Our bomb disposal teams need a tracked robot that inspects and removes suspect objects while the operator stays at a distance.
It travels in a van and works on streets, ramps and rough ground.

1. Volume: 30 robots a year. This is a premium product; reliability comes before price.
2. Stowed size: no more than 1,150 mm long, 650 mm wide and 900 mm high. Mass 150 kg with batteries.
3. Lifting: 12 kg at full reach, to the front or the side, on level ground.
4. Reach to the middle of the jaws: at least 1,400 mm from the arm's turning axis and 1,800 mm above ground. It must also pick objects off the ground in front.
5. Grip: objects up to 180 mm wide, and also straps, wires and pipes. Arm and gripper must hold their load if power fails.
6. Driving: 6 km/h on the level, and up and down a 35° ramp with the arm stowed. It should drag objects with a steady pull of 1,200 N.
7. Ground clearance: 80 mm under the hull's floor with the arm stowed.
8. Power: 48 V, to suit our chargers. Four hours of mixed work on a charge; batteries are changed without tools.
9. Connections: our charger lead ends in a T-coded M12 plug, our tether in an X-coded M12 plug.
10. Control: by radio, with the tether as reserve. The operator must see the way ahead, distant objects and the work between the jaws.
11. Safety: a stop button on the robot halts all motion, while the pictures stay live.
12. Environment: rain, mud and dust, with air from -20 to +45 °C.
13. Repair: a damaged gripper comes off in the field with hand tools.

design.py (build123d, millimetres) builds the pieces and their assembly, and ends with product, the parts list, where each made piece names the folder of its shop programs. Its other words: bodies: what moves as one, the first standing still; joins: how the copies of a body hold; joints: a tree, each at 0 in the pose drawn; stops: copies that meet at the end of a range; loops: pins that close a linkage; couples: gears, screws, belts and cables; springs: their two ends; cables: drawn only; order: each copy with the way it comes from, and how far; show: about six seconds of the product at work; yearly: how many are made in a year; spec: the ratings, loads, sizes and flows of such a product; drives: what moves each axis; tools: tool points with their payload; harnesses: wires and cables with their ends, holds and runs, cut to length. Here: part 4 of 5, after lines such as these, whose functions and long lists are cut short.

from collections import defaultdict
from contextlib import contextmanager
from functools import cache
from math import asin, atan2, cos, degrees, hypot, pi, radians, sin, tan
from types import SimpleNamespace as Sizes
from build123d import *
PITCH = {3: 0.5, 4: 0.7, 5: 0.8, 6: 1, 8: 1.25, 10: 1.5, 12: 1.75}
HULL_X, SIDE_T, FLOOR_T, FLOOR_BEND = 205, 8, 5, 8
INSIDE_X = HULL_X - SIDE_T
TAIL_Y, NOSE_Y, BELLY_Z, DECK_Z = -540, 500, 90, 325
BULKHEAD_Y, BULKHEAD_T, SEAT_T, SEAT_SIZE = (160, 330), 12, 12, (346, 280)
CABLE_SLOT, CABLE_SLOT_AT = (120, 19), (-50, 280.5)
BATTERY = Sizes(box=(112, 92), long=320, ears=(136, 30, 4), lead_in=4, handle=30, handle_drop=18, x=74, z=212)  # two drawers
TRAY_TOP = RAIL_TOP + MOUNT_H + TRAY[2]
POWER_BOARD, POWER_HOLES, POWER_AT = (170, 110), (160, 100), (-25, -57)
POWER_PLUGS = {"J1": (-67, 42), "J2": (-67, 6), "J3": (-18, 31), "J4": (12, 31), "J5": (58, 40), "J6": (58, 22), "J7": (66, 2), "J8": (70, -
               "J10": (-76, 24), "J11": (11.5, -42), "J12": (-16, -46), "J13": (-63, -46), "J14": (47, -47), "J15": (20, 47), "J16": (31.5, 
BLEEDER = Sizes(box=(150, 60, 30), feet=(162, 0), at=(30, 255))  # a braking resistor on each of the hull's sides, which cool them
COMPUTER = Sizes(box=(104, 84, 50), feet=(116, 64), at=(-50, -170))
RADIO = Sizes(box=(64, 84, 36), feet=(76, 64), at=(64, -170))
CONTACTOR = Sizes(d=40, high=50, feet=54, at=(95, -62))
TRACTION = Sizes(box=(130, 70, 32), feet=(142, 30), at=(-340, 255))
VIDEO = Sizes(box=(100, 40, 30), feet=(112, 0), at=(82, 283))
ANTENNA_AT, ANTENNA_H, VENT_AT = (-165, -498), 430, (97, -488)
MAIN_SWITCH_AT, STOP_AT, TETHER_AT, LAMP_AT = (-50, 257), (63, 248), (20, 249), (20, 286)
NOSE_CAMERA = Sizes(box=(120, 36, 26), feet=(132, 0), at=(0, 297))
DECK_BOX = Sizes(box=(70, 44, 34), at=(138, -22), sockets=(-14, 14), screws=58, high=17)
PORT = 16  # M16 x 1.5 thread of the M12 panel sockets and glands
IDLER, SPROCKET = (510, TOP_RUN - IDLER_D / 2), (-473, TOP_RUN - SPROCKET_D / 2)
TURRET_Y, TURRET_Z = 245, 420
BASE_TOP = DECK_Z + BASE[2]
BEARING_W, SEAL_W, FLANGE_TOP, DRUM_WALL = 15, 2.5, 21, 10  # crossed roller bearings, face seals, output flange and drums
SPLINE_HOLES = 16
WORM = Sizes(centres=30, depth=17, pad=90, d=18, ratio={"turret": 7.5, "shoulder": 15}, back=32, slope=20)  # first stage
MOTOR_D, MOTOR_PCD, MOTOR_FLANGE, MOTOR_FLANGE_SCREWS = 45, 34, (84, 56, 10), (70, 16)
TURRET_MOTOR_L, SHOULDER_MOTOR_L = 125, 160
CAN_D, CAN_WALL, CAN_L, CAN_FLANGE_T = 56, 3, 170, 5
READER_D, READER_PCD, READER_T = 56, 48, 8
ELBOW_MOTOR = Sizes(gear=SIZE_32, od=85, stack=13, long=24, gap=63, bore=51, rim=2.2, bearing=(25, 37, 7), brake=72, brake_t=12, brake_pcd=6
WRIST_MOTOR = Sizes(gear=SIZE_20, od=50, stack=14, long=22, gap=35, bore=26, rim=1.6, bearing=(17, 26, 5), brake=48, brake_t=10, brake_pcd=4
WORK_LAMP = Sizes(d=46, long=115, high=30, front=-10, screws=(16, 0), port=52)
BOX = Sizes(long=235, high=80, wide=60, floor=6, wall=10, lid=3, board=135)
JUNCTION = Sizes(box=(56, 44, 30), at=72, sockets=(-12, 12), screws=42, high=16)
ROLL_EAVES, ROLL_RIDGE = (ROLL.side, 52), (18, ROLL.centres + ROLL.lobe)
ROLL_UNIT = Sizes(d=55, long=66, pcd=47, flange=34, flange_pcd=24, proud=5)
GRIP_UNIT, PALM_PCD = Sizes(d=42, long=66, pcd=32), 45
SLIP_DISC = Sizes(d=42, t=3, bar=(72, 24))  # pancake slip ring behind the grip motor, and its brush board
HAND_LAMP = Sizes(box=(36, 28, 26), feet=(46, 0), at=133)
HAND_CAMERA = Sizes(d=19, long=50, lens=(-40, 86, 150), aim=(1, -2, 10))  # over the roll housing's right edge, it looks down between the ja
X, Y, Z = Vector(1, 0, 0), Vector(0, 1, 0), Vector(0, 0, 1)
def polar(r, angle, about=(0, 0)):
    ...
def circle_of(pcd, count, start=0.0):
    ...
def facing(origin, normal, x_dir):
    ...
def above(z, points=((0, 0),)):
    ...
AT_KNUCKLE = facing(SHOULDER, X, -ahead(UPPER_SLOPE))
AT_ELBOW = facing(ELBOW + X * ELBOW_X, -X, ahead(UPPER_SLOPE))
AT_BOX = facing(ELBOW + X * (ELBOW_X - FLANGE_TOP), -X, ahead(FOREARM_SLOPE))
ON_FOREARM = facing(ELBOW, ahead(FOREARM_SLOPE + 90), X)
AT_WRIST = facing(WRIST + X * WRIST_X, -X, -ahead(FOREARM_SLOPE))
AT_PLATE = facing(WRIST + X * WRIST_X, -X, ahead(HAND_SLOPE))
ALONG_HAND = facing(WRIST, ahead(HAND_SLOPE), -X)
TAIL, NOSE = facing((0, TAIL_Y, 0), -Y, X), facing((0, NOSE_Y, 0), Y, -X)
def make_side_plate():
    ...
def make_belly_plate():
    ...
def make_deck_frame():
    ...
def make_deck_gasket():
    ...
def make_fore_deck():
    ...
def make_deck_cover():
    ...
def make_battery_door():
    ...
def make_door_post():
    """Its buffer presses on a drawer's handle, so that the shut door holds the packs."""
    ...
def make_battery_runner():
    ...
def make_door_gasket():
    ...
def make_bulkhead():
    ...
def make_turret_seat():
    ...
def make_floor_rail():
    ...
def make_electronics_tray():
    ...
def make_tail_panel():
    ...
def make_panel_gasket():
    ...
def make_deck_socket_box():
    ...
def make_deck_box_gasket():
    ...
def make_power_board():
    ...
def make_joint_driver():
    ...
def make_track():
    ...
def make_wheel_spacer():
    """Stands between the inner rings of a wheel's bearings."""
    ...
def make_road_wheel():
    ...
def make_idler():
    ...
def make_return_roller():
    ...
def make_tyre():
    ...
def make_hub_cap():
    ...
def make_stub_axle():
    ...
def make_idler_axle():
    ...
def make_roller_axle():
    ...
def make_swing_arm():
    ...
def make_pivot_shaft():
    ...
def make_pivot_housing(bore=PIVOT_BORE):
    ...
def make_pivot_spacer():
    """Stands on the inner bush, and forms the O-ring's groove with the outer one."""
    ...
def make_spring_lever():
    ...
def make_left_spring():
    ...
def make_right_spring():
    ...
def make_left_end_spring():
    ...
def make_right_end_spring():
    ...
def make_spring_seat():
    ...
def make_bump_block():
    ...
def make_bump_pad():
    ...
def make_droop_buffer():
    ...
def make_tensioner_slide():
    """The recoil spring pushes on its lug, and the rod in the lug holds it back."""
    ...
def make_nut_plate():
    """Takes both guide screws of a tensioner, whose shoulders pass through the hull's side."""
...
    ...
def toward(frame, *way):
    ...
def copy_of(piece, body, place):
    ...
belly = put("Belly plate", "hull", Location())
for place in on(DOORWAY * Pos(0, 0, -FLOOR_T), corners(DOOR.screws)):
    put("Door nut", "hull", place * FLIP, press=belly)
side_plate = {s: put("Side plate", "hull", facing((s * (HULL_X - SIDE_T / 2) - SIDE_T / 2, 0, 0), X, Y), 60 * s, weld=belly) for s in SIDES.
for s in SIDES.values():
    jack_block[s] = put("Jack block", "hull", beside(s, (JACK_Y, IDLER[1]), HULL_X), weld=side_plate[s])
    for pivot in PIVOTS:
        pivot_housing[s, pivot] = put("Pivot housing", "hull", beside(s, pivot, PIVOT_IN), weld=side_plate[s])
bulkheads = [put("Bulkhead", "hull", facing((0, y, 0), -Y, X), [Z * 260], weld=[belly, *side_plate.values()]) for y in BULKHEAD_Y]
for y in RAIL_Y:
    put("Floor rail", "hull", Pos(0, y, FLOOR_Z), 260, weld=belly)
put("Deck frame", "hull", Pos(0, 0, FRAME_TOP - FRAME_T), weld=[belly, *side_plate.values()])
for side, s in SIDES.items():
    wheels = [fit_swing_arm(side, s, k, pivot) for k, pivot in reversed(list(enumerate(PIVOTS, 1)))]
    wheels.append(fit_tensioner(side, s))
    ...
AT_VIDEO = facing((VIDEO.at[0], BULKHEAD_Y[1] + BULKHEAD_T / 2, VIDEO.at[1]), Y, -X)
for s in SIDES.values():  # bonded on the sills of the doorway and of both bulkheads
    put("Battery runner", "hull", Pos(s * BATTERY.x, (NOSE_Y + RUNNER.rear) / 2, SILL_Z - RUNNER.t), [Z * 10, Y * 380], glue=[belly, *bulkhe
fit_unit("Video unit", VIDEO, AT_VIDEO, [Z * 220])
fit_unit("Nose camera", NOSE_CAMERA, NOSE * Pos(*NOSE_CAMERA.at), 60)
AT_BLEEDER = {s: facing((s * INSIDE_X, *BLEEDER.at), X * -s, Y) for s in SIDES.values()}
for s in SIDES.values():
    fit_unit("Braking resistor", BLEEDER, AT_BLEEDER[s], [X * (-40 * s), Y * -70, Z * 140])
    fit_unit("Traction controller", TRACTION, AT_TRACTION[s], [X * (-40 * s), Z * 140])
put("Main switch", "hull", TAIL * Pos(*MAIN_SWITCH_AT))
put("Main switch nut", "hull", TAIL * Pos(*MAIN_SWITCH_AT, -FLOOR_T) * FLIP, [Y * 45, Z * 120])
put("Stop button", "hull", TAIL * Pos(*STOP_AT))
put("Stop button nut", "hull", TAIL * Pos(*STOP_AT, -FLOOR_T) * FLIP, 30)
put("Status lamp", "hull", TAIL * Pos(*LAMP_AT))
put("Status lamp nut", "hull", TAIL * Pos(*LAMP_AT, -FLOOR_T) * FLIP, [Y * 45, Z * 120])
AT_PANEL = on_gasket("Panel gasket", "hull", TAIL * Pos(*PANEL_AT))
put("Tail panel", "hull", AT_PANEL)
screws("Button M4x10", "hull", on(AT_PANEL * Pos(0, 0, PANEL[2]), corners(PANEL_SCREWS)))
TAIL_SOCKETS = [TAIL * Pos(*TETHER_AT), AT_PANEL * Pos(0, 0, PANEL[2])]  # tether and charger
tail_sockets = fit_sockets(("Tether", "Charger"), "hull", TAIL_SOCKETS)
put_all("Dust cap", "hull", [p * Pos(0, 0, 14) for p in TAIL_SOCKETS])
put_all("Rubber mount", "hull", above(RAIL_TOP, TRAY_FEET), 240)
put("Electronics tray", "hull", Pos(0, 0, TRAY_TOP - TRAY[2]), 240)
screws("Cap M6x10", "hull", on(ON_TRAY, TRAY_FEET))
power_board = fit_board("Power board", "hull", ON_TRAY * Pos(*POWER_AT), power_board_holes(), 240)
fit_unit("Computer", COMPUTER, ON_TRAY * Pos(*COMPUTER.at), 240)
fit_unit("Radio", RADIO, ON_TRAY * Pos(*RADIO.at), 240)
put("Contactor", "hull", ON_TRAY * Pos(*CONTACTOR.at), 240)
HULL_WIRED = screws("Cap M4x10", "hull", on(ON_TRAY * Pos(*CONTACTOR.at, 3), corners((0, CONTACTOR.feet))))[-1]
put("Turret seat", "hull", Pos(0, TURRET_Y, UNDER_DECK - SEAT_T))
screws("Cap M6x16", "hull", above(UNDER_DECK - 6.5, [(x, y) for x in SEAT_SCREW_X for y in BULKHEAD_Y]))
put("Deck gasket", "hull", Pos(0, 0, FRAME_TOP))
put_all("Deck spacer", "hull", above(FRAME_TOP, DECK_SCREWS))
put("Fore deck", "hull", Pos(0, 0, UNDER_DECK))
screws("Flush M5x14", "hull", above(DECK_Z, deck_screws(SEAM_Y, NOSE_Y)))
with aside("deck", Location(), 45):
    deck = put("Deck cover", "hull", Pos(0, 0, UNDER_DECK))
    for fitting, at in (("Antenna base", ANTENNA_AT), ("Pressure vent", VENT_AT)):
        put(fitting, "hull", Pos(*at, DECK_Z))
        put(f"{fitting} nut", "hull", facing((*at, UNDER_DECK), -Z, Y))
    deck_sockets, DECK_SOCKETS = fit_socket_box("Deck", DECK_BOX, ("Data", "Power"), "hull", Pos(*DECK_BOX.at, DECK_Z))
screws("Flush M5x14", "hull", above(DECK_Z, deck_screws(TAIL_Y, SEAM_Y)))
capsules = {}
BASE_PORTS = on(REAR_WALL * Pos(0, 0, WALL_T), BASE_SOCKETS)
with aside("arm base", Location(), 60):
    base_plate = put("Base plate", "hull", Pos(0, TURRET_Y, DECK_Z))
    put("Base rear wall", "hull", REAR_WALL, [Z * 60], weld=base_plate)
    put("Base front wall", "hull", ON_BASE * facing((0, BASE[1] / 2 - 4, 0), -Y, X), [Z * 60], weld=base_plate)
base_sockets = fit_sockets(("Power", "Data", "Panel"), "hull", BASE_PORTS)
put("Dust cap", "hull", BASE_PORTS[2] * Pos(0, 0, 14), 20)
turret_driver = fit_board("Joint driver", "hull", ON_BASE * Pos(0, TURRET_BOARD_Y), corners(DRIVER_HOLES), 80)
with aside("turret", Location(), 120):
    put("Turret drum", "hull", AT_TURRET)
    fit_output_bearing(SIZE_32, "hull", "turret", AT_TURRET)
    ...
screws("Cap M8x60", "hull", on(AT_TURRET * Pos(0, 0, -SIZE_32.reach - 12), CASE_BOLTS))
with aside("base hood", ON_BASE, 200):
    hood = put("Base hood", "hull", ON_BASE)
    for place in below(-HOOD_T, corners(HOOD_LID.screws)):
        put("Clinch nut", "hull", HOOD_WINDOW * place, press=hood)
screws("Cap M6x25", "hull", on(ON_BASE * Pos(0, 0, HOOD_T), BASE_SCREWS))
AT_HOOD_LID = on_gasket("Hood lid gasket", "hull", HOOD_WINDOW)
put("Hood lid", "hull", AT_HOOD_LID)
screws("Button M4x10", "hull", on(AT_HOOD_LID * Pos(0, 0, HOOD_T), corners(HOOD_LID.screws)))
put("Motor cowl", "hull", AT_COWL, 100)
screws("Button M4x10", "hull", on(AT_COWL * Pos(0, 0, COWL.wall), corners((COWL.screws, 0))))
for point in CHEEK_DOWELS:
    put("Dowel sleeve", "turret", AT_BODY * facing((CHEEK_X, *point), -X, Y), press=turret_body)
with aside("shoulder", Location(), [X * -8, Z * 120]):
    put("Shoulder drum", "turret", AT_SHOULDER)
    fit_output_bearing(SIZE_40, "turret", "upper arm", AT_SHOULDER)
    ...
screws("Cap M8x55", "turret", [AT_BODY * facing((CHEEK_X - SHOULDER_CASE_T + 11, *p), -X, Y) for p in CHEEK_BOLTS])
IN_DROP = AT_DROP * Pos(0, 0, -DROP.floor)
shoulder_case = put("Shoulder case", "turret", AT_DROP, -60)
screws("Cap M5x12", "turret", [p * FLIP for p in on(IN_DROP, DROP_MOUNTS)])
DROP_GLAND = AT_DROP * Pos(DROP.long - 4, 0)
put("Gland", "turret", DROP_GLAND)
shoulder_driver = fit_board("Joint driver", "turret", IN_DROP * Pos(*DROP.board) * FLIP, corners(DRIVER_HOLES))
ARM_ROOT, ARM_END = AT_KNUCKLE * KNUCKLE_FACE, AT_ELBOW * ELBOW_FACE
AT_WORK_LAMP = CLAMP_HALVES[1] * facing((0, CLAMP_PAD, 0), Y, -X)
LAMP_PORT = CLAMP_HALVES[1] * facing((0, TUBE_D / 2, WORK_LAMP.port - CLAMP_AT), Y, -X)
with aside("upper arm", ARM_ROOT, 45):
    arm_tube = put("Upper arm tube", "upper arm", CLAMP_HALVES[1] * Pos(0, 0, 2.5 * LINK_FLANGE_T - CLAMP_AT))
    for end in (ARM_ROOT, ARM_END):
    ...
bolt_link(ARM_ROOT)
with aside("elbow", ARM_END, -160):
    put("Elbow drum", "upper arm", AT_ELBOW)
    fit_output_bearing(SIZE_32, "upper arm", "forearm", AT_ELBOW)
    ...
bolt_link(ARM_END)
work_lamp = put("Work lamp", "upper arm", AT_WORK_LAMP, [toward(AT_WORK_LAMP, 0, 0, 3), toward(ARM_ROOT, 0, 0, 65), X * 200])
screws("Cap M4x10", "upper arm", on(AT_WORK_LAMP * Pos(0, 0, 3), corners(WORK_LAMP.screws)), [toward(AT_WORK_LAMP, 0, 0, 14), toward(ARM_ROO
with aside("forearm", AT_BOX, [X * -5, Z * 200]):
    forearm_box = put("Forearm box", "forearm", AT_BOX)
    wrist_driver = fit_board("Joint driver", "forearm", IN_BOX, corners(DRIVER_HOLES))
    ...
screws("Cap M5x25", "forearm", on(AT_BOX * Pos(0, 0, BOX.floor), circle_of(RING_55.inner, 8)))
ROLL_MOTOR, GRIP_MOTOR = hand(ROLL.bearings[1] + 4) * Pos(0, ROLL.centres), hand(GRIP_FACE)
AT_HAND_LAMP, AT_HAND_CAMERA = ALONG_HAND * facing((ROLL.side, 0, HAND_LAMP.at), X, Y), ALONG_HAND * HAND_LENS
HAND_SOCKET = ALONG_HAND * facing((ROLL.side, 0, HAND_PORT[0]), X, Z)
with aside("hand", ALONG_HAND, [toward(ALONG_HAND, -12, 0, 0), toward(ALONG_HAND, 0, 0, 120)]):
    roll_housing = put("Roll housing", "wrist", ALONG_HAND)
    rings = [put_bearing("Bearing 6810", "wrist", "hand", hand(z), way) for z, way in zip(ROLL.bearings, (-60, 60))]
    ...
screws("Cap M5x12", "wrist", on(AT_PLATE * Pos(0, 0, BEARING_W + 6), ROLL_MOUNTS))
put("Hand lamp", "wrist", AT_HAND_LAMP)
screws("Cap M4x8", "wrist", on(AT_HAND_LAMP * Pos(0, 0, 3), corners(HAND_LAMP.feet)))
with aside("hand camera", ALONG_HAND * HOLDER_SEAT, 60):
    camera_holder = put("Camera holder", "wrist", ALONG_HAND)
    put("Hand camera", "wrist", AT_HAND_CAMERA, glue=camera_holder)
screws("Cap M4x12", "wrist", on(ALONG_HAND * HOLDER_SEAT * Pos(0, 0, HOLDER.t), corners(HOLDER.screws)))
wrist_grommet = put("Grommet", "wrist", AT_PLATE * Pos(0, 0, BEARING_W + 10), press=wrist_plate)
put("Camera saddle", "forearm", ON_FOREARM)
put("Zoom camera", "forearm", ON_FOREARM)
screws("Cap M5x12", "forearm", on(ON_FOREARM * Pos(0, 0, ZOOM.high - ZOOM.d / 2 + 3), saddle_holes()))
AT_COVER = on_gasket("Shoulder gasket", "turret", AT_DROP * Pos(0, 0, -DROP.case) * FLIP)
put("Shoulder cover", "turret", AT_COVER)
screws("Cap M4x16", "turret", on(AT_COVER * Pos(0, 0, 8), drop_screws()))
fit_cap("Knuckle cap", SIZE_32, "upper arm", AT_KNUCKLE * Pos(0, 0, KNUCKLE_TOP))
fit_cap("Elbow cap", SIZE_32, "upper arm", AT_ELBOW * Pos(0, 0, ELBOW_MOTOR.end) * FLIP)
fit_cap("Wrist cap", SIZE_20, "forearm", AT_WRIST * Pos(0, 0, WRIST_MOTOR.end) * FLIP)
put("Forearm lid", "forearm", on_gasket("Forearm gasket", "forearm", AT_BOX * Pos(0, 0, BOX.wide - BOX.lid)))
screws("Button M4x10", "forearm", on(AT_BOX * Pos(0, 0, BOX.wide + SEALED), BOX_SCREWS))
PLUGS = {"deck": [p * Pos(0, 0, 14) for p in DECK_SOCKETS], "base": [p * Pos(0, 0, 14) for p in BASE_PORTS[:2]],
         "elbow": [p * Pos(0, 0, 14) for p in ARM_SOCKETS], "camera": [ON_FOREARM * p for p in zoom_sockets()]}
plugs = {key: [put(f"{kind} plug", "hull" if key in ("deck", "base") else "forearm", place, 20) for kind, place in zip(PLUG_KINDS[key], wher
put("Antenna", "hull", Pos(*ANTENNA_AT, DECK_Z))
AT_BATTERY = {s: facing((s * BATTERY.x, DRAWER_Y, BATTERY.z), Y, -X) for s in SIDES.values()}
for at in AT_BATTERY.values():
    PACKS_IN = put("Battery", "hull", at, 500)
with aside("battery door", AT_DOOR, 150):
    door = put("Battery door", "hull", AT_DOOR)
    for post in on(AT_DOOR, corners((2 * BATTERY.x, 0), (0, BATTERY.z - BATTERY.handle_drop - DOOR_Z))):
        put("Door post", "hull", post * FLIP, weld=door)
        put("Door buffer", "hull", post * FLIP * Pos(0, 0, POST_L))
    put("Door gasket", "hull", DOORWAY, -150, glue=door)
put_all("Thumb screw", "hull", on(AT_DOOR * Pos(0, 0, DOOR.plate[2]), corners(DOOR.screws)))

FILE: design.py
# Rails
#   BAT, ON   48 V from two 20 Ah packs, each through a 30 A fuse and an ideal diode, then the main switch; 30 A at most, which the
#             fuller pack may give alone. The charger feeds each pack through 10 A and an ideal diode of its own, so that its socket is dead
#             and no pack feeds the other.
#             A return switch bridges each pack's ideal diode while that pack is under 54 V and within 0.5 V of the higher one,
#             so that braking charges the packs.
#   DRIVE     48 V behind the contactor: 15 A fuse to each traction controller, which is set to draw or return 12 A at most (it draws 8 A
#             while the arm works); 15 A to the arm's bus (+48V). With the packs full or cut off, a chopper, which DRIVE itself feeds,
#             puts up to 1420 W into two resistors at 57.8 V; 6.2 km/h down 35 degrees returns 1130 W. The computer slows a long descent
#             on packs that take no charge to the resistors' steady 400 W.
#   LOGIC     48 V, 3 A fuse. Through the stop button it becomes RUN, which feeds the contactor's coil, the traction controllers' enable
#             inputs and the precharge switch: the button, or the latched watchdog, drops all three, and the spring brakes close.
#   +48V_AUX  3 A fuse on each joint driver: its brake, and at the wrist the hand.
#   +12V_PC   12 V 3 A converter: computer and radio; video unit and driving camera, each through a fast 1 A fuse.
#   +12V_OUT  12 V 3 A converter: status lamp and switched nose lamps, each through 1 A; the arm's bus (+12V) through 3 A.
#   +12V      Each joint driver has three outlets with fast 1 A fuses: +12V_TOOL (accessory socket, zoom camera), +12V_HAND (hand camera)
#             and +12V_LAMP, switched over CAN (work lamp, hand lamp).
# Loads
#   Track motors, their brakes and Hall sensors: traction controllers, by "Track motor" and "Track sensor".
#   Turret, shoulder, elbow and wrist pitch: a joint driver each; motor and brake on J3, encoders on J5, and the two servos' Hall sensors on J4.
#   With all six axes at their ratings the bus carries 13 A to the turret, 10.4 to the shoulder, 5.6 to the elbow and 3.6 to the wrist.
#   Roll and grip gearmotors carry their own drivers, on "Hand"; the gripper's supply passes the slip ring.
#   The bus crosses turret, shoulder and elbow through slip rings, so that none of its wires is twisted there.
#   CAN runs from the computer through the power board and every driver. Each camera has its own pair to the video unit, and that
#   its own single-pair Ethernet line to the computer.
CUT = {  # free lengths along each harness
    "Pack left": [285, 180, 200], "Pack right": [325, 180, 285], "Main switch": [230, 325], "Contactor": [275], "Contactor coil": [110],
    "Charger": [175, 400], "Radio supply": [185], "Computer": [105], "Video": [405, 180, 65, 125, 120], "Traction left": [380, 90],
    "Track motor left": [100], "Track sensor left": [80], "Traction right": [305, 90], "Track motor right": [100], "Track sensor right": [80],
    "Traction CAN": [100, 37, 130, 125, 115, 125], "Stop loop": [315, 85, 90, 135], "Radio data": [125], "Tether": [220, 210],
    "Antenna lead": [290, 245], "Arm feed": [275, 55, 55], "Deck power": [270, 185], "Deck data": [205, 160], "Camera supply": [73, 445],
    "Camera video": [73, 425], "Base bus": [160, 85, 70, 75, 95, 160], "Turret motor": [160, 125, 60, 135], "Turret encoder": [115],
    "Turret feed": [120, 115], "Turret bus": [180, 110], "Shoulder motor": [265, 41, 85, 80, 150], "Shoulder encoder": [80], "Shoulder feed": [100, 105],
    "Shoulder bus": [65, 175, 195, 265, 60], "Elbow feed": [130, 95],
    "Elbow motor": [150, 31, 60], "Elbow encoder": [125], "Elbow bus": [150, 70], "Wrist motor": [350, 50, 65], "Wrist encoder": [80, 405],
    "Wrist bus": [55, 55, 34, 190, 40, 40, 380, 185, 105, 120, 90], "Hand": [43, 20, 55], "Gripper": [25], "Braking left": [235], "Braking right": [270],
}
BUS = {1: ("+48V", "AWG18 red", None), 2: ("+48V", "AWG18 red", None), 3: ("+12V", "AWG22 orange", 1.5), 4: ("CANH", "AWG26 yellow", 0.1),
       5: ("ZOOM+", "AWG26 white", 0.1), 6: ("HAND+", "AWG26 grey", 0.1), 7: ("+12V_TOOL", "AWG26 orange", 0.7), 8: ("+12V_HAND", "AWG26 orange", 0.1),
       9: ("+48V_AUX", "AWG22 red", 2.6), 10: ("GND", "AWG18 black", None), 11: ("GND", "AWG18 black", None), 12: ("GND", "AWG22 black", 1.5),
       13: ("CANL", "AWG26 green", 0.1), 14: ("ZOOM-", "AWG26 blue", 0.1), 15: ("HAND-", "AWG26 violet", 0.1), 16: ("GND", "AWG26 black", 0.7),
       17: ("+12V_LAMP", "AWG26 brown", 0.5), 18: ("GND", "AWG22 black", 2.6)}
BUS_POWER, BUS_DATA, BUS_MOTOR = (1, 10, 3, 12, 2, 11), (4, 13, 5, 14, 6, 15), (9, 18, 4, 13)
BUS_TOOL, BUS_ZOOM, BUS_CAMERA, BUS_LAMP = (7, 16, 4, 13), (5, 14), (8, 12, 6, 15), (17, 16)
BUS_AMPS = Sizes(turret=13, shoulder=10.4, elbow=5.6, wrist=3.6)
HEAVY = {"amps": 7, "mm2": 0.82}  # Micro-Fit's AWG18 contacts, four of them loaded
PHASES = [("U", "brown"), ("V", "black"), ("W", "grey")]
HALLS = [("+3V3", "red"), ("GND", "black"), ("H1", "yellow"), ("H2", "green"), ("H3", "blue")]
ENCODER = [("+3V3", "red"), ("GND", "black"), ("CLK", "yellow"), ("DATA", "green"), ("CS1", "blue"), ("CS2", "white")]
TIE_H, WORLD, harnesses = 4, Location(), []


def harness(name, after, ends, runs, wires=(), cables=(), holds=None, cover=None):
    """Runs name ends, holds and points; the free lengths come from the cut list. Wires without a cover are twisted."""
    lengths, laid = iter(CUT.get(name, ())), []
    for run in runs:
        via = [item for node in run[:-1] for item in ([node, next(lengths, 0)] if isinstance(node, str) else [xyz(node)])] + [run[-1]]
        over = cover if cover and run is runs[0] else "twisted" if wires else None
        laid.append({"via": via, "cover": over} if over else via)
    harnesses.append({"name": name, "after": after, "ends": ends, "holds": holds or {}, "runs": laid, "wires": list(wires), "cables": list(cables)})


def on_board(board, ref, **more):
    return {"board": board, "ref": ref, "keyed": "a coloured sleeve that matches the mark at its socket", **more}


def on_unit(copy, by, at, out, row, frame=WORLD, **more):
    return {"on": copy, "by": by, "at": spot(frame, *at), "out": toward(frame, *out), "row": toward(frame, *row), **more}


def solder_cups(copy, place, **more):
    return on_unit(copy, "solder", (0, 0, -8), -Z, X, place, pitch=2, **more)


def drawn_plug(socket, key, k, by):
    return on_unit(socket, by, (0, 0, 40), Z, X, PLUGS[key][k], drawn=plugs[key][k])


def breakout(at, along, frame=WORLD):
    return {"at": spot(frame, *at), "along": toward(frame, *along)}


def tie(host, place, bundle=4, after=None, path=None):
    """Sticks a tie mount on the host; the bundle runs along the place's x."""
    mount = copy_of("Tie mount", next(body for body, copies in bodies.items() if host in copies), place)
    joins.append([mount, host, "glue"])
    order, before = step_of[after or host]
    order.insert(order.index(before) + 1, {"put": [mount], "path": path or [toward(place, 0, 0, 60)]})
    return {"tie": mount, **breakout((0, 0, TIE_H + bundle / 2), X, place)}


def bus_wire(pin, a, b, amps=0):
    net, size, own = BUS[pin]
    return [net, a, b, f"{size} PTFE", own or amps / 2]


def whole_bus(amps):
    """Between a driver and a slip ring; two pairs share the amps."""
    return [bus_wire(pin, f"low.{pin}", f"high.{pin}", amps) for pin in sorted(BUS_POWER + BUS_DATA)]


def bus_wires(a, b, pins, both=False):
    """Some of the bus's pins to a unit's leads, or from one unit to the next."""
    return [bus_wire(pin, f"{a}.{k if both else pin}", f"{b}.{k}") for k, pin in enumerate(pins, 1)]


def feed_wires():
    """Both 48 V pairs end in the same two cups of the power socket, which take 2.5 mm2."""
    return [bus_wire(pin, f"board.{pin}", f"power.{k % 4 + 1}", BUS_AMPS.turret) for k, pin in enumerate(BUS_POWER)] + bus_wires("board", "data", BUS_DATA)


def straight(a, b, nets, size, amps, first=1):
    return [[net, f"{a}.{first + k}", f"{b}.{k + 1}", f" {colour} ".join(size.rsplit(" ", 1)), amps] for k, (net, colour) in enumerate(nets)]


def pair(name, ref, unit, nets, way, amps, size="AWG12 silicone", holds=None):
    harness(name, HULL_WIRED, {"board": on_board(power_board, ref), "unit": unit}, [["board", *way, "unit"]], straight("board", "unit", nets, size, amps), holds=holds)


def ready_made(name, after, kind, d, a, b, way, amps=0.1, holds=None):
    harness(name, after, {"a": a, "b": b}, [["a", *way, "b"]], cables=[{"kind": kind, "d": d, "from": "a", "to": "b", "amps": amps}], holds=holds)


def over(ref, z):
    return POWER_AT[0] + POWER_PLUGS[ref][0], POWER_AT[1] + POWER_PLUGS[ref][1], z


def along_y(*at):
    return facing(at, Z, Y)


def through_bulkheads(x, bundle):
    sill = CABLE_SLOT_AT[1] - CABLE_SLOT[1] / 2
    return {name: {**tie(wall, along_y(x, y, sill), bundle, "Video unit-1", [[0, 20, 0], [0, 0, 80]]), "after": HULL_WIRED} for name, wall, y in zip(("rear", "front"), bulkheads, BULKHEAD_Y)}


# ---------------------------------------------------------------- hull
LEFT_MOTOR, RIGHT_MOTOR = "Track gearmotor-1", "Track gearmotor-2"
MOTOR_TOP = SPROCKET[1] + 39
COMPUTER_TOP, RADIO_TOP, CONTACTOR_TOP = TRAY_TOP + COMPUTER.box[2], TRAY_TOP + RADIO.box[2], TRAY_TOP + CONTACTOR.high
TRACTION_FRONT, TRACTION_FACE = TRACTION.at[0] + TRACTION.box[0] / 2, INSIDE_X - TRACTION.box[2]
PACK_WAYS = {"left": (-88, [over("J1", 235), (-89, 12, 279), "rear", "front", (-96, 385, 280), (-92, 425, 260), (-76, 395, 238)]),
             "right": (-56, [over("J2", 235), (-64, 5, 288), "rear", "front", (-50, 390, 266), (10, 440, 250), (72, 405, 238)])}
for k, (side, s) in enumerate(SIDES.items(), 1):
    x, way = PACK_WAYS[side]
    harness(f"Pack {side}", PACKS_IN, {"board": on_board(power_board, f"J{k}", after=HULL_WIRED), "pack": on_unit(f"Battery-{k}", "XT60", (0, 26, BATTERY.ears[2]), Z, X, AT_BATTERY[s], keyed="either pack serves")},
            [["board", *way, "pack"]], straight("board", "pack", [("GND", "black"), (f"PACK{k}", "red")], "AWG12 silicone", 30), holds=through_bulkheads(x, 9.4))
pair("Main switch", "J3", on_unit("Main switch-1", "lead", (*MAIN_SWITCH_AT, -FLOOR_T - 40), -Z, X, TAIL, pitch=5), [("BAT", "red"), ("ON", "red")],
     [over("J3", 195), (-50, -70, 232), (-60, -130, 203), "tie", (-55, -380, 235)], 30, holds={"tie": tie("Computer-1", along_y(-60, -190, COMPUTER_TOP), 9.4)})
pair("Contactor", "J4", on_unit("Contactor-1", "lead", (CONTACTOR.at[0], CONTACTOR.at[1] + 8, CONTACTOR_TOP), Z, X, pitch=5), [("ON", "red"), ("DRIVE", "red")], [over("J4", 225), (40, -40, 275), (95, -54, 225)], 29)
pair("Contactor coil", "J8", on_unit("Contactor-1", "lead", (CONTACTOR.at[0] - 8, CONTACTOR.at[1] - 12, CONTACTOR_TOP), Z, X, pitch=1.5), [("RUN", "red"), ("COIL", "blue")], [over("J8", 180), (68, -75, 208)], 0.1, "AWG22 PTFE")

for k, (side, way) in enumerate((("left", [(-40, -2, 232), (-115, -30, 250)]), ("right", [(28, 4, 268), (90, -8, 268)])), 1):
    pair(f"Braking {side}", f"J{14 + k}", on_unit(f"Braking resistor-{k}", "lead", (-50, 0, BLEEDER.box[2]), Z, X, AT_BLEEDER[SIDES[side]], pitch=3),
         [(f"BLEED{k}", "blue"), ("DRIVE", "red")], [over(f"J{14 + k}", 200), *way], 6.5, "AWG16 PTFE")  # 200 W without end, 12.3 A for seconds
pair("Charger", "J10", solder_cups(tail_sockets[1], TAIL_SOCKETS[1]), [("GND", "black"), ("CHARGE", "red")],
     [over("J10", 185), (-82, -95, 208), "tie", (-45, -250, 190), (-10, -420, 170)], 8, "AWG16 PTFE", {"tie": tie("Computer-1", along_y(-82, -165, COMPUTER_TOP))})
pair("Radio supply", "J12", on_unit("Radio-1", "Micro-Fit 2x1", (45, -140, RADIO_TOP), Z, X), [("+12V_PC", "orange"), ("GND", "black")], [over("J12", 180), (0, -120, 228), (45, -140, 200)], 0.7, "AWG22 PTFE")
pair("Computer", "J11", on_unit("Computer-1", "Micro-Fit 2x3", (-14, -142, COMPUTER_TOP), Z, X),
     [("+12V_PC", "orange"), ("T1P", "white"), ("CANH", "yellow"), ("GND", "black"), ("T1N", "blue"), ("CANL", "green")], [over("J11", 190), (-14, -120, 213)], 1, "AWG22 PTFE")
harness("Video", HULL_WIRED, {"board": on_board(power_board, "J13"), "unit": on_unit("Video unit-1", "Micro-Fit 2x6", (30, 0, VIDEO.box[2]), Z, X, AT_VIDEO),
                              "camera": on_unit("Nose camera-1", "lead", NOSE_CAMERA.at, -Z, X, NOSE, pitch=1.2)},
        [["board", over("J13", 230), (-40, -55, 292), (-26, 60, 278), "rear", "front", "fork"], ["fork", (15, 422, 283), (50, 402, 283), "unit"], ["fork", (-6, 455, 294), "camera"]],
        [[net, a, b, f"AWG26 {colour} PTFE", amps] for net, a, b, colour, amps in (
            ("+12V_VIDEO", "board.1", "unit.1", "orange", 0.5), ("GND", "board.7", "unit.7", "black", 0.5),
            ("T1P", "board.2", "unit.2", "yellow", 0.1), ("T1N", "board.8", "unit.8", "green", 0.1),
            ("ZOOM+", "board.3", "unit.3", "white", 0.1), ("ZOOM-", "board.9", "unit.9", "blue", 0.1),
            ("HAND+", "board.4", "unit.4", "grey", 0.1), ("HAND-", "board.10", "unit.10", "violet", 0.1),
            ("+12V_NOSE", "board.5", "camera.1", "red", 0.2), ("GND", "board.11", "camera.2", "black", 0.2),
            ("+12V_LIGHTS", "board.6", "camera.3", "brown", 0.4), ("GND", "board.12", "camera.4", "black", 0.4),
            ("NOSE+", "unit.5", "camera.5", "white", 0.1), ("NOSE-", "unit.11", "camera.6", "blue", 0.1))],
        holds={**through_bulkheads(-24, 4), "fork": breakout((-20, 390, 279), Y)})
for k, (side, s) in enumerate(SIDES.items(), 1):
    controller, motor, ref = f"Traction controller-{k}", f"Track gearmotor-{k}", f"J{4 + k}"
    way = [over(ref, 205), (-20, -8, 255), (-110, -70, 262)] if s < 0 else [over(ref, 195), (70, -25, 228), (140, -80, 235)]
    pair(f"Traction {side}", ref, on_unit(controller, "XT60", (s * 178, TRACTION_FRONT, 272), Y, Z), [("GND", "black"), (side.upper(), "red")], [*way, "tie"], 12,
         holds={"tie": tie(side_plate[s], facing((s * INSIDE_X, -175, 272), X * -s, Y), 9.4, controller)})
    harness(f"Track motor {side}", HULL_WIRED, {"unit": on_unit(controller, "ferrule", (s * TRACTION_FACE, -320, 262), X * -s, Y, pitch=10), "motor": on_unit(motor, "lead", (s * 100, -320, MOTOR_TOP), Z, Y, pitch=6)},
            [["unit", (s * 113, -320, 249), "motor"]], straight("unit", "motor", PHASES, "6 mm2 silicone", 33))
    harness(f"Track sensor {side}", HULL_WIRED, {"unit": on_unit(controller, "Micro-Fit 2x4", (s * TRACTION_FACE, -362, 255), X * -s, Y), "motor": on_unit(motor, "lead", (s * 112, -362, MOTOR_TOP), Z, Y, pitch=1.2)},
            [["unit", (s * 124, -362, 243), "motor"]], straight("unit", "motor", HALLS + [("BRAKE+", "white"), ("BRAKE-", "violet")], "AWG24 PTFE", 0.3))
harness("Traction CAN", HULL_WIRED, {"board": on_board(power_board, "J14"), **{side: on_unit(f"Traction controller-{k}", "Micro-Fit 2x2", (s * 178, TRACTION_FRONT, 240), Y, Z) for k, (side, s) in enumerate(SIDES.items(), 1)}},
        [["board", over("J14", 175), (20, -125, 180), "tie", "fork"], *[["fork", (s * 30, -230, 165), f"{side} tie", (s * 160, -235, 215), side] for side, s in SIDES.items()]],
        [wire for side, first in zip(SIDES, (1, 5)) for wire in straight("board", side, [("CANH", "yellow"), ("CANL", "green"), ("RUN", "red"), ("COIL", "blue")], "AWG24 PTFE", 0.1, first)],
        holds={"tie": tie("Computer-1", facing((2, -170, 160), X, Y), 4), "fork": breakout((9, -205, 160), Y),
               **{f"{side} tie": tie(f"Track gearmotor-{k}", facing((s * 100, SPROCKET[0] + 228, 185), Y, X), 3) for k, (side, s) in enumerate(SIDES.items(), 1)}}, cover="twisted")
harness("Stop loop", HULL_WIRED, {"board": on_board(power_board, "J9"), "stop": on_unit("Stop button-1", "solder", (*STOP_AT, -30), -Z, X, TAIL, pitch=5), "lamp": on_unit("Status lamp-1", "lead", (*LAMP_AT, -18), -Z, X, TAIL, pitch=2)},
        [["board", over("J9", 170), (75, -125, 205), (92, -230, 220), "tie", "fork"], ["fork", "stop"], ["fork", (30, -480, 275), "lamp"]],
        straight("board", "stop", [("LOGIC", "red"), ("RUN", "red")], "AWG22 PTFE", 0.2) + straight("board", "lamp", [("+12V_STATUS", "orange"), ("GND", "black")], "AWG22 PTFE", 0.1, 3),
        holds={"tie": tie(RIGHT_MOTOR, along_y(80, -345, MOTOR_TOP), 3), "fork": breakout((70, -425, 228), Y)})
ready_made("Radio data", HULL_WIRED, "Cat6 slim patch cable", 3.8, on_unit("Computer-1", "RJ45", (-14, -168, COMPUTER_TOP), Z, Y, keyed="either port serves"), on_unit("Radio-1", "RJ45", (52, -168, RADIO_TOP), Z, Y), [(18, -168, 242)])
ready_made("Tether", HULL_WIRED, "Cat6 slim patch cable", 3.8, on_unit("Computer-1", "RJ45", (-14, -196, COMPUTER_TOP), Z, Y, keyed="either port serves"), solder_cups(tail_sockets[0], TAIL_SOCKETS[0]),
           [(0, -225, 248), (40, -290, 205), "tie", (25, -460, 240)], holds={"tie": tie(RIGHT_MOTOR, facing((61, -350, 190), -X, Y))})
ready_made("Antenna lead", HULL_WIRED, "coax RG316", 2.6, on_unit("Radio-1", "SMA", (70, -198, RADIO_TOP), Z, X), on_unit("Antenna base-1", "SMA", (*ANTENNA_AT, DECK_Z - 12), -Z, X),
           [(55, -215, 225), (-40, -270, 262), "tie", (-90, -430, 222), (-130, -490, 228), (-162, -498, 262)], holds={"tie": tie(LEFT_MOTOR, along_y(-80, -355, MOTOR_TOP), 2.8)})
harness("Arm feed", "Deck gasket-1", {"board": on_board(power_board, "J7", **HEAVY), "power": solder_cups(deck_sockets[1], DECK_SOCKETS[1]), "data": solder_cups(deck_sockets[0], DECK_SOCKETS[0])},
        [["board", over("J7", 215), (80, -90, 255), (140, -70, 268), "fork"], ["fork", (141, -20, 328), (150, -24, 341), "power"], ["fork", (135, -20, 328), (126, -24, 341), "data"]],
        feed_wires(), holds={"fork": breakout((*DECK_BOX.at, 308), Z)})

# ---------------------------------------------------------------- outside cables
ready_made("Deck power", "Antenna-1", "4x2.5 PUR cable", 9, drawn_plug(deck_sockets[1], "deck", 1, "M12 power"), drawn_plug(base_sockets[0], "base", 0, "M12 power"),
           [(140, -150, 333), (90, -182, 330), (35, -160, 331), "tie", (-85, -15, 336)], BUS_AMPS.turret, {"tie": tie(deck, facing((-12, -95, DECK_Z), Z, (-0.6, 0.8, 0)), 9.2)})
ready_made("Deck data", "Antenna-1", "8x0.14 screened cable, twisted pairs", 5.3, drawn_plug(deck_sockets[0], "deck", 0, "M12 8"), drawn_plug(base_sockets[1], "base", 1, "M12 8"),
           [(116, -138, 334), (85, -158, 330), (45, -138, 331), "tie", (-50, -5, 350)], 0.1, {"tie": tie(deck, facing((4, -83, DECK_Z), Z, (-0.6, 0.8, 0)), 5.5)})
for k, name in enumerate(("Camera supply", "Camera video")):
    way = [(20 + 14 * k, 262, 40 - 6 * k), (45, 340, 22 - 14 * k), (52, 440, 20 - 14 * k), (54 + 10 * k, 512, 39), (50 + 12 * k, 533, 54), (22 + 16 * k, 551 - 5 * k, 59 + 5 * k)]
    ready_made(name, "Antenna-1", "4x0.14 PUR cable", 4.2, drawn_plug(arm_sockets[1 - k], "elbow", 1 - k, "M12 4"), drawn_plug("Zoom camera-1", "camera", k, "M12 4"),
               ["tie", *[spot(ON_FOREARM, *p) for p in way]], 0.7, {"tie": tie(forearm_box, ON_FOREARM * along_y(JUNCTION.sockets[k], 218, BOX.high / 2), 4.4)})


# ---------------------------------------------------------------- arm
def points(frame, *way):
    return [spot(frame, *p) for p in way]


def motor_wires(size, amps, halls):
    brake = [[net, f"drive.{pin}", lead, f"AWG26 {colour} PTFE", 0.15] for net, pin, colour, lead in zip(("+48V_AUX", "BRAKE"), (4, 6), ("white", "violet"), ("motor.4", "motor.5") if halls else ("brake.1", "brake.2"))]
    sensors = [[net, f"hall.{k}", f"motor.{k + 5}", f"AWG28 {colour} PTFE", 0.02] for k, (net, colour) in enumerate(HALLS, 1)]
    return straight("drive", "motor", PHASES, size, amps) + brake + (sensors if halls else [])


def encoder_lead(name, after, board, reader, way, holds=None):
    harness(f"{name} encoder", after, {"board": on_board(board, "J5"), "reader": reader}, [["board", *way, "reader"]], straight("board", "reader", ENCODER, "AWG28 PTFE", 0.1), holds=holds)


def capsule_leads(joint, end):
    """The four heavy leads leave in the middle, the others round them."""
    copy, face = capsules[joint][end]
    order = sorted(BUS_POWER + BUS_DATA, key=lambda pin: BUS[pin][1])
    return on_unit(copy, "lead", (0, 0, 0), Z, X, face, pins={str(pin): spot(face, *at) for pin, at in zip(order, circle_of(2.4, 4) + circle_of(5, 8, 22.5))})


def last_of(copy, later=1):
    """The copy that is put so many steps after this one."""
    order, at = step_of[copy]
    return order[order.index(at) + later]["put"][-1]


BASE_WIRED, THREADED = "Cap screw M8x60-4", {"fitted_in_place": True}
harness("Base bus", BASE_WIRED, {"board": on_board(turret_driver, "J1", **HEAVY, **THREADED), "power": solder_cups(base_sockets[0], BASE_PORTS[0]), "data": solder_cups(base_sockets[1], BASE_PORTS[1]),
                                 "accessory": solder_cups(base_sockets[2], BASE_PORTS[2])},
        [["board", (-55, 352, 376), (-88, 315, 355), "tie", "fork"], ["fork", "power"], ["fork", "data"], ["fork", (-70, 136, 337), "across", (75, 132, 337), (108, 128, 348), "accessory"]],
        feed_wires() + bus_wires("board", "accessory", BUS_TOOL),
        holds={"tie": tie(base_plate, along_y(-92, 245, BASE_TOP), after=turret_driver), "fork": breakout((-90, 165, 345), Y),
               "across": tie(base_plate, Pos(-20, 130, BASE_TOP), 3, turret_driver)})
harness("Turret motor", BASE_WIRED, {"motor": on_unit(turret_motor[0], "lead", (MOTOR_D / 2, 0, 20), X, Z, TURRET_MOTOR, pitch=1.4), "drive": on_board(turret_driver, "J3"), "hall": on_board(turret_driver, "J4")},
        [["motor", (85, 135, 358), "tie", (88, 320, 355), "fork"], ["fork", (40, 348, 380), "drive"], ["fork", (0, 345, 380), (-34, 361, 365), "hall"]], motor_wires("AWG22 PTFE", 2.6, True),
        holds={"tie": tie(base_plate, along_y(95, 245, BASE_TOP), after=turret_driver), "fork": breakout((65, 340, 376), X)})
encoder_lead("Turret", BASE_WIRED, turret_driver, on_unit("Output encoder-1", "lead", (-READER_D / 2, 0, 7), -X, Y, TURRET_READER, pitch=0.9), [(-33, 340, 362), (-8, 322, 350), (0, 305, 342)])

DROP_FLOOR = IN_DROP * FLIP
harness("Turret feed", BASE_WIRED, {"low": on_board(turret_driver, "J2", **HEAVY, **THREADED), "high": capsule_leads("turret", "shaft")},
        [["low", (52, 362, 374), (66, 350, 362), (58, 324, 338), "base", (4, 312, 331), (0, 268, 329), (0, TURRET_Y + 2, 339), "high"]], whole_bus(BUS_AMPS.shoulder),
        holds={"base": tie(base_plate, Pos(32, 322, BASE_TOP), after=turret_driver)})
harness("Turret bus", last_of(shoulder_driver), {"low": capsule_leads("turret", "case"), "high": on_board(shoulder_driver, "J2", **HEAVY, **THREADED)},
        [["low", (0, TURRET_Y, 455), (-14, TURRET_Y, 474), (-58, TURRET_Y, 474), *points(DROP_FLOOR, (142, -26, 13)), "case", *points(DROP_FLOOR, (186, 0, 16), (160, 10, 42)), "high"]],
        whole_bus(BUS_AMPS.shoulder), holds={"case": tie(shoulder_case, DROP_FLOOR * Pos(168, -19) * Rot(0, 0, 15))})
harness("Shoulder motor", last_of(shoulder_driver), {"motor": on_unit(shoulder_motor[0], "lead", (0, 0, SHOULDER_MOTOR_L), Z, X, SHOULDER_MOTOR, pitch=1.4),
                                                    "drive": on_board(shoulder_driver, "J3", **THREADED), "hall": on_board(shoulder_driver, "J4", **THREADED)},
        [["can", (-27, 28, 468), (-20, 22, 440), (-8, 55, 428), (2, 120, 446), (-14, 154, 461), "case"], ["motor", "can"], ["case", *points(DROP_FLOOR, (214, 0, 26)), "fork"],
         ["fork", *points(DROP_FLOOR, (130, 2, 43)), "drive"], ["fork", *points(DROP_FLOOR, (110, -8, 40), (60, 16, 30)), "hall"]], motor_wires("AWG20 PTFE", 4.8, True),
        holds={"can": {"by": "Gland-1", **breakout((0, 0, CAN_FLANGE_T + CAN_L + 24), Z, SHOULDER_MOTOR)}, "case": {"by": "Gland-2", **breakout((0, 0, 8), Z, DROP_GLAND)}, "fork": breakout((180, -8, 42), X, DROP_FLOOR)}, cover="sleeve")
encoder_lead("Shoulder", last_of(shoulder_driver), shoulder_driver, on_unit("Output encoder-2", "JST GH 6", (21, 0, READER_T), Z, Y, SHOULDER_READER), points(DROP_FLOOR, (50, -4, 28), (30, -8, 26)))
ELBOW_WIRED = last_of(elbow_driver)
LAMP_BACK = WORK_LAMP.front - WORK_LAMP.long
harness("Shoulder feed", last_of(shoulder_driver), {"low": on_board(shoulder_driver, "J1", **HEAVY, **THREADED), "high": capsule_leads("shoulder", "shaft")},
        [["low", *points(DROP_FLOOR, (48, 24, 42), (58, 44, 22)), "case", *points(DROP_FLOOR, (4, 32, 16), (0, 12, 24), (0, 0, 0)), "high"]],
        whole_bus(BUS_AMPS.elbow), holds={"case": tie(shoulder_case, DROP_FLOOR * Pos(30, 44))})
harness("Shoulder bus", last_of(work_lamp), {"low": capsule_leads("shoulder", "case"), "high": on_board(elbow_driver, "J2", after=ELBOW_WIRED, **HEAVY, **THREADED),
                                             "lamp": on_unit(work_lamp, "solder", (0, LAMP_BACK, WORK_LAMP.high), -Y, X, AT_WORK_LAMP, pitch=1.4)},
        [["port", *points(LAMP_PORT, (0, 6, 34)), "lamp"],
         ["low", *points(AT_KNUCKLE, (0, 0, 24), (-10, 6, 52), (-36, 2, 46), (-24, -23, 35)), "knuckle",
          *points(AT_KNUCKLE, (55, -19, 58)), "fork", *points(ON_BRACKET, (90, 0, 20), (58, 0, 35)), "high"], ["fork", "port"]],
        whole_bus(BUS_AMPS.elbow) + bus_wires("high", "lamp", BUS_LAMP), cover="sleeve",
        holds={"knuckle": tie(knuckle, AT_KNUCKLE * Pos(0, -26, 26)),
               "fork": breakout((0, 0, 90), Z, ARM_ROOT), "port": {"by": lamp_grommet, **breakout((0, 0, 0), Z, LAMP_PORT)}})
harness("Elbow motor", ELBOW_WIRED, {"drive": on_board(elbow_driver, "J3", **THREADED), "motor": on_unit(elbow_motor[0], "lead", (ELBOW_MOTOR.od / 2, 0, -59), X, Y, AT_ELBOW, pitch=1.4),
                                     "brake": on_unit("Elbow brake-1", "solder", (*polar(ELBOW_MOTOR.brake / 2, -10), -89), X, Y, AT_ELBOW, pitch=1)},
        [["drive", *points(ON_BRACKET, (24, 3, 33), (-20, 16, 27), (-60, 16, 24)), "fork"], ["fork", "motor"], ["fork", *points(AT_ELBOW, (52, -7, -66), (49, -7, -82)), "brake"]],
        motor_wires("AWG20 PTFE", 4.5, False), holds={"fork": breakout((72, -4, -58), X, AT_ELBOW)})
encoder_lead("Elbow", ELBOW_WIRED, elbow_driver, on_unit("Elbow encoder-1", "lead", (*polar(ELBOW_MOTOR.brake / 2, -3), -98), X, Y, AT_ELBOW, pitch=0.9),
             [*points(ON_BRACKET, (-42, -12, 25), (-60, -10, 28)), *points(AT_ELBOW, (66, -12, -66), (52, -2, -73), (49, -2, -92))])
FOREARM_WIRED = last_of("@forearm")
harness("Elbow feed", ELBOW_WIRED, {"low": on_board(elbow_driver, "J1", **HEAVY, **THREADED), "high": capsule_leads("elbow", "shaft")},
        [["low", *points(ON_BRACKET, (-56, 2, 35)), *points(AT_ELBOW, (70, -5, -70), (51, 5, -74), (46, 16, -91)), "drum", *points(AT_ELBOW, (0, 44, -98), (-4, 28, -110), (0, 8, -110)), "high"]],
        whole_bus(BUS_AMPS.wrist), holds={"drum": tie("Elbow bearing plate-1", AT_ELBOW * facing((*polar(45, 56), motor_levels(ELBOW_MOTOR)[3]), -Z, polar(1, 146)))})
harness("Elbow bus", FOREARM_WIRED, {"low": capsule_leads("elbow", "case"), "high": on_board(wrist_driver, "J1", **HEAVY, **THREADED)},
        [["low", *points(AT_ELBOW, (0, 0, 20)), *points(AT_BOX, (6, 0, 28), (28, 0, 26)), "box", *points(AT_BOX, (72, 0, 24), (76, 0, 44)), "high"]],
        whole_bus(BUS_AMPS.wrist), holds={"box": tie(forearm_box, AT_BOX * Pos(54, 0, BOX.floor))})
harness("Wrist motor", FOREARM_WIRED, {"drive": on_board(wrist_driver, "J3", **THREADED), "motor": on_unit(wrist_motor[0], "lead", (WRIST_MOTOR.od / 2, 0, -46), X, Y, AT_WRIST, pitch=1.3),
                                       "brake": on_unit("Wrist brake-1", "solder", (*polar(WRIST_MOTOR.brake / 2, -15), -73), X, Y, AT_WRIST, pitch=1)},
        [["drive", *points(AT_BOX, (178, 10, 46), (210, 8, 34), (240, 4, 30)), "fork"], ["fork", "motor"], ["fork", *points(AT_WRIST, (38, -7, -52), (34, -7, -66)), "brake"]],
        motor_wires("AWG22 PTFE", 3.5, False), holds={"fork": breakout((70, -4, -46), X, AT_WRIST)})
encoder_lead("Wrist", FOREARM_WIRED, wrist_driver, on_unit("Wrist encoder-1", "lead", (*polar(WRIST_MOTOR.brake / 2, -4), -81), X, Y, AT_WRIST, pitch=0.9),
             [*points(AT_BOX, (110, -12, 30)), "tie", *points(AT_BOX, (222, -4, 26)), *points(AT_WRIST, (70, -3, -55), (40, -2, -57), (35, -2, -74))],
             {"tie": tie(forearm_box, AT_BOX * facing((160, BOX.wall - BOX.high / 2, 28), Y, X), 2.4, wrist_driver, [toward(AT_BOX, 0, 0, 60)])})
ON_PLATE, UP_ROOF = AT_PLATE * Pos(0, 0, BEARING_W + 10), Vector(ROLL_RIDGE) - Vector(ROLL_EAVES)
harness("Wrist bus", wrist_grommet,
        {"board": on_board(wrist_driver, "J2", **THREADED), "supply": solder_cups(arm_sockets[1], ARM_SOCKETS[1], after=arm_sockets[1]), "video": solder_cups(arm_sockets[0], ARM_SOCKETS[0], after=arm_sockets[0]),
         "lamp": on_unit("Hand lamp-1", "lead", (10, -HAND_LAMP.box[1] / 2, 19), -Y, X, AT_HAND_LAMP, pitch=1.2),
         "camera": on_unit("Hand camera-1", "M8 4", (0, 0, -HAND_CAMERA.long), -Z, Y, AT_HAND_CAMERA, exit=toward(AT_HAND_CAMERA, 1, 0, 0), keyed="D coding, where the hand's is A", **THREADED),
         "hand": on_unit(hand_socket, "M8 4", (0, 0, 10), Z, Y, HAND_SOCKET, exit=toward(ALONG_HAND, 0, 0, -1), **THREADED)},
        [["axis", *points(ON_PLATE, (4, 0, 22)), "loop", "hand"], ["board", *points(AT_BOX, (188, 0, 44)), "box"],
         ["box", *points(AT_BOX, (214, -14, 48), (190, -24, 46), (100, -20, 42), (76, -20, 32)), "top"], ["top", *points(AT_BOX, (70, -54, 38)), "supply"], ["top", *points(AT_BOX, (70, -54, 22)), "video"],
         ["box", *points(AT_BOX, (228, -2, 34)), *points(AT_WRIST, (70, 5, -50), (38, 5, -55), (33, 8, -72)), "drum", *points(AT_WRIST, (-4, 31, -80), (-6, 20, -93), (0, 5, -93), (0, 0, -78)), "axis"],
         ["loop", *points(ALONG_HAND, (78, 16, 70), (66, 16, 96)), "lamp"],
         ["loop", *points(ALONG_HAND, (76, 22, 58), (54, 48, 76)), "roof", *points(ALONG_HAND, (12, 102, 80)), "camera"]],
        bus_wires("board", "supply", BUS_TOOL) + bus_wires("board", "video", BUS_ZOOM) + bus_wires("board", "camera", BUS_CAMERA) + bus_wires("board", "hand", BUS_MOTOR)
        + [bus_wire(17, "board.17", "lamp.1"), bus_wire(16, "board.11", "lamp.2")],
        holds={"box": breakout((203, 0, 45), X, AT_BOX), "top": breakout((70, -36, 30), Y, AT_BOX), "loop": breakout((28, 0, 31), X, ON_PLATE),
               "drum": tie("Wrist bearing plate-1", AT_WRIST * facing((*polar(31, 56), motor_levels(WRIST_MOTOR)[3]), -Z, polar(1, 146))),
               "roof": tie(roll_housing, ALONG_HAND * facing(Vector(*ROLL_EAVES, 80) + UP_ROOF / 2, UP_ROOF.cross(Z), UP_ROOF), 2.8),
               "axis": {"by": wrist_grommet, **breakout((0, 0, 0), Z, ON_PLATE)}}, cover="grey braid")
harness("Hand", slip_ring[0], {"socket": on_unit(hand_socket, "lead", (0, 0, -6), -Z, X, HAND_SOCKET, pitch=1.4),
                               "roll": on_unit(roll_motor[0], "solder", (0, -ROLL_UNIT.d / 2, -40), -Y, Z, ROLL_MOTOR, pitch=1.4),
                               "ring": on_unit(slip_ring[0], "solder", (-27.5, SLIP_DISC.bar[1] / 2, SLIP_FACE - SLIP_DISC.t / 2), Y, X, ALONG_HAND, pitch=1.4)},
        [["socket", *points(ALONG_HAND, (29, 8, 82), (23, 21, 82)), "fork"], ["fork", "roll"], ["fork", *points(ALONG_HAND, (-8, 29, 76), (-21, 23, 69)), "ring"]],
        bus_wires("socket", "roll", BUS_MOTOR, True) + bus_wires("roll", "ring", BUS_MOTOR, True),
        holds={"fork": breakout((12, 27, 82), X, ALONG_HAND)})
harness("Gripper", slip_ring[0], {"ring": on_unit(slip_ring[1], "solder", (0, -SLIP_DISC.d / 2, SLIP_FACE + 2), -Y, X, ALONG_HAND, pitch=1.4),
                                  "motor": on_unit(grip_motor[0], "lead", (0, -GRIP_UNIT.d / 2 - 1, SLIP_FACE + 24), -Z, X, ALONG_HAND, pitch=1.5)},
        [["ring", "motor"]], bus_wires("ring", "motor", BUS_MOTOR, True))

# ================================================================ product
ALU, SHEET, STEEL = "aluminium 6061-T6", "aluminium 5052-H32", "alloy steel 42CrMo4"
SPONGE = "foam"  # closed-cell EPDM
BLUE, BLACK, ANODISED, RUBBER, DARK_STEEL = "#1641b8 paint", "#22252b paint", "#22252b anodised", "black rubber", "blackened steel"
TRACK_GEARMOTOR = "brushless servo motor 48 V 1300 W 5600 rpm, 2.2 N m, with brake, Hall encoder and right-angle planetary gearbox 28 to 1, hollow output 20"
WHEEL_BEARING = "deep groove ball bearing 6202-2RS C3, 15 x 35 x 11, sealed"
TURRET_SERVO = "brushless servo motor 45 mm, 48 V 100 W 6000 rpm, 0.16 N m, with spring brake and Hall encoder"
SHOULDER_SERVO = "brushless servo motor 45 mm, 48 V 200 W 6000 rpm, 0.32 N m, with spring brake and Hall encoder"
ELBOW_TORQUER = "frameless torque motor 85 x 13, bore 51, 48 V, 1.4 N m, side leads"
WRIST_TORQUER = "frameless torque motor 50 x 14, bore 26, 48 V, 0.42 N m, side leads"
ELBOW_BRAKE = "thin spring-applied brake with counter plate, 1.5 N m, 48 V, D-bore 25, 72 x 12"
WRIST_BRAKE = "thin spring-applied brake with counter plate, 0.4 N m, 48 V, D-bore 17, 48 x 10"
ROLL_GEARMOTOR = "brushless servo actuator 55 mm, 48 V 40 W with CAN driver, encoder, spring brake, planetary gearbox 100 to 1 and flange output, 10 N m"
GRIP_GEARMOTOR = "flat brushless motor 42 mm, 48 V 60 W with CAN driver, encoder and planetary gearbox 26 to 1, 2.5 N m"
SLIP_RING = "pancake slip ring 42 x 6 with brush board, 4 ways, 60 V 3 A"
CAPSULE_RING = "capsule slip ring 16 x 50, 24 gold rings of 2 A, 240 V, paralleled to 12 PTFE leads: four of 8 A, two of 2 A and three twisted pairs"
A_CODED, A_CODED_8, D_CODED, L_CODED = "A-coded, 4 pins, 4 A", "A-coded, 8 pins, 2 A", "D-coded, 4 pins", "L-coded, 4 pins, 63 V 16 A"  # IEC 61076-2


def made(folder, material, finish, **more):
    return {"folder": folder, "material": material, "finish": finish, **more}


def bought(name, finish=None, grams=None, material="steel", **more):
    return {"bought": name, **({"finish": finish} if finish else {}), **({"grams": grams, "material": material} if grams else {}), **more}


def male(d, pitch, z0, z1):
    return [{"male": True, "d": d, "pitch": pitch, "from": [0, 0, z0], "to": [0, 0, z1]}]


def female(where, d, depth, pitch=None):
    return [{"male": False, "d": d, "pitch": pitch or PITCH[d], "from": spot(p), "to": spot(p, 0, 0, -depth)} for p in where]


def m12_socket(coding):
    return bought(f"M12 panel socket, {coding}, front mounting M16 x 1.5, solder cups, IP67", "nickel", 18, "brass", threads=male(PORT, 1.5, 0, -8) + female(above(14), 12, 9, 1))


def m12_plug(coding):
    return bought(f"M12 cable plug, {coding}, straight, screened", "nickel", 28, "zinc", threads=male(12, 1, 0, -8))


def strain_wave(gear):
    return f"strain wave reducer, high-torque cup set {gear.n} with {SPLINE_HOLES} holes and {gear.shaft} D-bore, 160 to 1, { {20: 52, 32: 178, 40: 382}[gear.n]} N m"


def worm_set(joint):
    return f"worm reducer gear set {WORM.ratio[joint]} to 1, {30 / WORM.ratio[joint]:.0f} starts, centre distance {WORM.centres}"


def crossed_roller(size):
    return f"bolted crossed roller bearing {size.bore} x {size.od} x {BEARING_W}, sealed"


if __name__ == "__main__":
    def copies(piece, shape):
        return [place * shape for place in places[piece]]

    assembly = Compound(children=[
        *copies("Belly plate", make_belly_plate()),  # Belly plate
        *copies("Side plate", make_side_plate()),  # Side plate
        *copies("Floor rail", make_floor_rail()),  # Floor rail
        *copies("Jack block", make_jack_block()),  # Jack block
        *copies("Pivot housing", make_pivot_housing()),  # Pivot housing
        *copies("Pivot spacer", make_pivot_spacer()),  # Pivot spacer
        *copies("Bulkhead", make_bulkhead()),  # Bulkhead
        *copies("Battery runner", make_battery_runner()),  # Battery runner
        *copies("Deck frame", make_deck_frame()),  # Deck frame
        *copies("Deck gasket", make_deck_gasket()),  # Deck gasket
        *copies("Fore deck", make_fore_deck()),  # Fore deck
        *copies("Deck cover", make_deck_cover()),  # Deck cover
        *copies("Battery door", make_battery_door()),  # Battery door
        *copies("Door post", make_door_post()),  # Door post
        *copies("Door gasket", make_door_gasket()),  # Door gasket
        *copies("Turret seat", make_turret_seat()),  # Turret seat
        *copies("Electronics tray", make_electronics_tray()),  # Electronics tray
        *copies("Tail panel", make_tail_panel()),  # Tail panel
        *copies("Panel gasket", make_panel_gasket()),  # Panel gasket
        *copies("Deck socket box", make_deck_socket_box()),  # Deck socket box
        *copies("Deck box gasket", make_deck_box_gasket()),  # Deck box gasket
        *copies("Power board", make_power_board()),  # Power board
        *copies("Joint driver", make_joint_driver()),  # Joint driver
        *copies("Track", make_track()),  # Track
        *copies("Road wheel", make_road_wheel()),  # Road wheel
        *copies("Tyre", make_tyre()),  # Tyre
        *copies("Idler", make_idler()),  # Idler
        *copies("Return roller", make_return_roller()),  # Return roller
        *copies("Wheel spacer", make_wheel_spacer()),  # Wheel spacer
        *copies("Hub cap", make_hub_cap()),  # Hub cap
        *copies("Stub axle", make_stub_axle()),  # Stub axle
        *copies("Idler axle", make_idler_axle()),  # Idler axle
        *copies("Roller axle", make_roller_axle()),  # Roller axle
        *copies("Swing arm", make_swing_arm()),  # Swing arm
        *copies("Pivot shaft", make_pivot_shaft()),  # Pivot shaft
        *copies("Spring lever", make_spring_lever()),  # Spring lever
        *copies("Left spring", make_left_spring()),  # Left spring
        *copies("Right spring", make_right_spring()),  # Right spring
        *copies("Left end spring", make_left_end_spring()),  # Left end spring
        *copies("Right end spring", make_right_end_spring()),  # Right end spring
        *copies("Spring seat", make_spring_seat()),  # Spring seat
        *copies("Bump block", make_bump_block()),  # Bump block
        *copies("Bump pad", make_bump_pad()),  # Bump pad
        *copies("Droop buffer", make_droop_buffer()),  # Droop buffer
        *copies("Tensioner slide", make_tensioner_slide()),  # Tensioner slide
        *copies("Nut plate", make_nut_plate()),  # Nut plate
        *copies("Bearing cartridge", make_bearing_cartridge()),  # Bearing cartridge
        *copies("Drive shaft", make_drive_shaft()),  # Drive shaft
        *copies("Sprocket", make_sprocket()),  # Sprocket
        *copies("Sprocket disc", make_sprocket_disc()),  # Sprocket disc
        *copies("Sprocket washer", make_sprocket_washer()),  # Sprocket washer
        *copies("Base plate", make_base_plate()),  # Base plate
        *copies("Base rear wall", make_base_rear_wall()),  # Base rear wall
        *copies("Base front wall", make_base_front_wall()),  # Base front wall
        *copies("Base hood", make_base_hood()),  # Base hood
        *copies("Hood lid", make_hood_lid()),  # Hood lid
        *copies("Hood lid gasket", make_hood_lid_gasket()),  # Hood lid gasket
        *copies("Motor cowl", make_motor_cowl()),  # Motor cowl
        *copies("Turret drum", make_turret_drum()),  # Turret drum
        *copies("Turret gear case", make_turret_gear_case()),  # Turret gear case
        *copies("Turret body", make_turret_body()),  # Turret body
        *copies("Output flange", make_output_flange()),  # Output flange
        *copies("Input shaft", make_input_shaft()),  # Input shaft
        *copies("Motor flange", make_motor_flange()),  # Motor flange
        *copies("Turret cable tube", make_turret_cable_tube()),  # Turret cable tube
        *copies("Shoulder cable tube", make_shoulder_cable_tube()),  # Shoulder cable tube
        *copies("Elbow cable tube", make_elbow_cable_tube()),  # Elbow cable tube
        *copies("Wrist cable tube", make_wrist_cable_tube()),  # Wrist cable tube
        *copies("Ring anchor", make_ring_anchor()),  # Ring anchor
        *copies("Elbow ring anchor", make_elbow_ring_anchor()),  # Elbow ring anchor
        *copies("Shoulder drum", make_shoulder_drum()),  # Shoulder drum
        *copies("Shoulder gear case", make_shoulder_gear_case()),  # Shoulder gear case
        *copies("Shoulder knuckle", make_shoulder_knuckle()),  # Shoulder knuckle
        *copies("Knuckle cap", make_knuckle_cap()),  # Knuckle cap
        *copies("Can flange", make_can_flange()),  # Can flange
        *copies("Motor can", make_motor_can()),  # Motor can
        *copies("Can end", make_can_end()),  # Can end
        *copies("Shoulder case", make_shoulder_case()),  # Shoulder case
        *copies("Shoulder cover", make_shoulder_cover()),  # Shoulder cover
        *copies("Shoulder gasket", make_shoulder_gasket()),  # Shoulder gasket
        *copies("Upper arm tube", make_upper_arm_tube()),  # Upper arm tube
        *copies("Link flange", make_link_flange()),  # Link flange
        *copies("Accessory clamp", make_accessory_clamp()),  # Accessory clamp
        *copies("Elbow drum", make_elbow_drum()),  # Elbow drum
        *copies("Elbow cap", make_elbow_cap()),  # Elbow cap
        *copies("Elbow motor carrier", make_elbow_motor_carrier()),  # Elbow motor carrier
        *copies("Elbow bearing plate", make_elbow_bearing_plate()),  # Elbow bearing plate
        *copies("Elbow rotor shaft", make_elbow_rotor_shaft()),  # Elbow rotor shaft
        *copies("Driver bracket", make_driver_bracket()),  # Driver bracket
        *copies("Forearm box", make_forearm_box()),  # Forearm box
        *copies("Forearm lid", make_forearm_lid()),  # Forearm lid
        *copies("Forearm gasket", make_forearm_gasket()),  # Forearm gasket
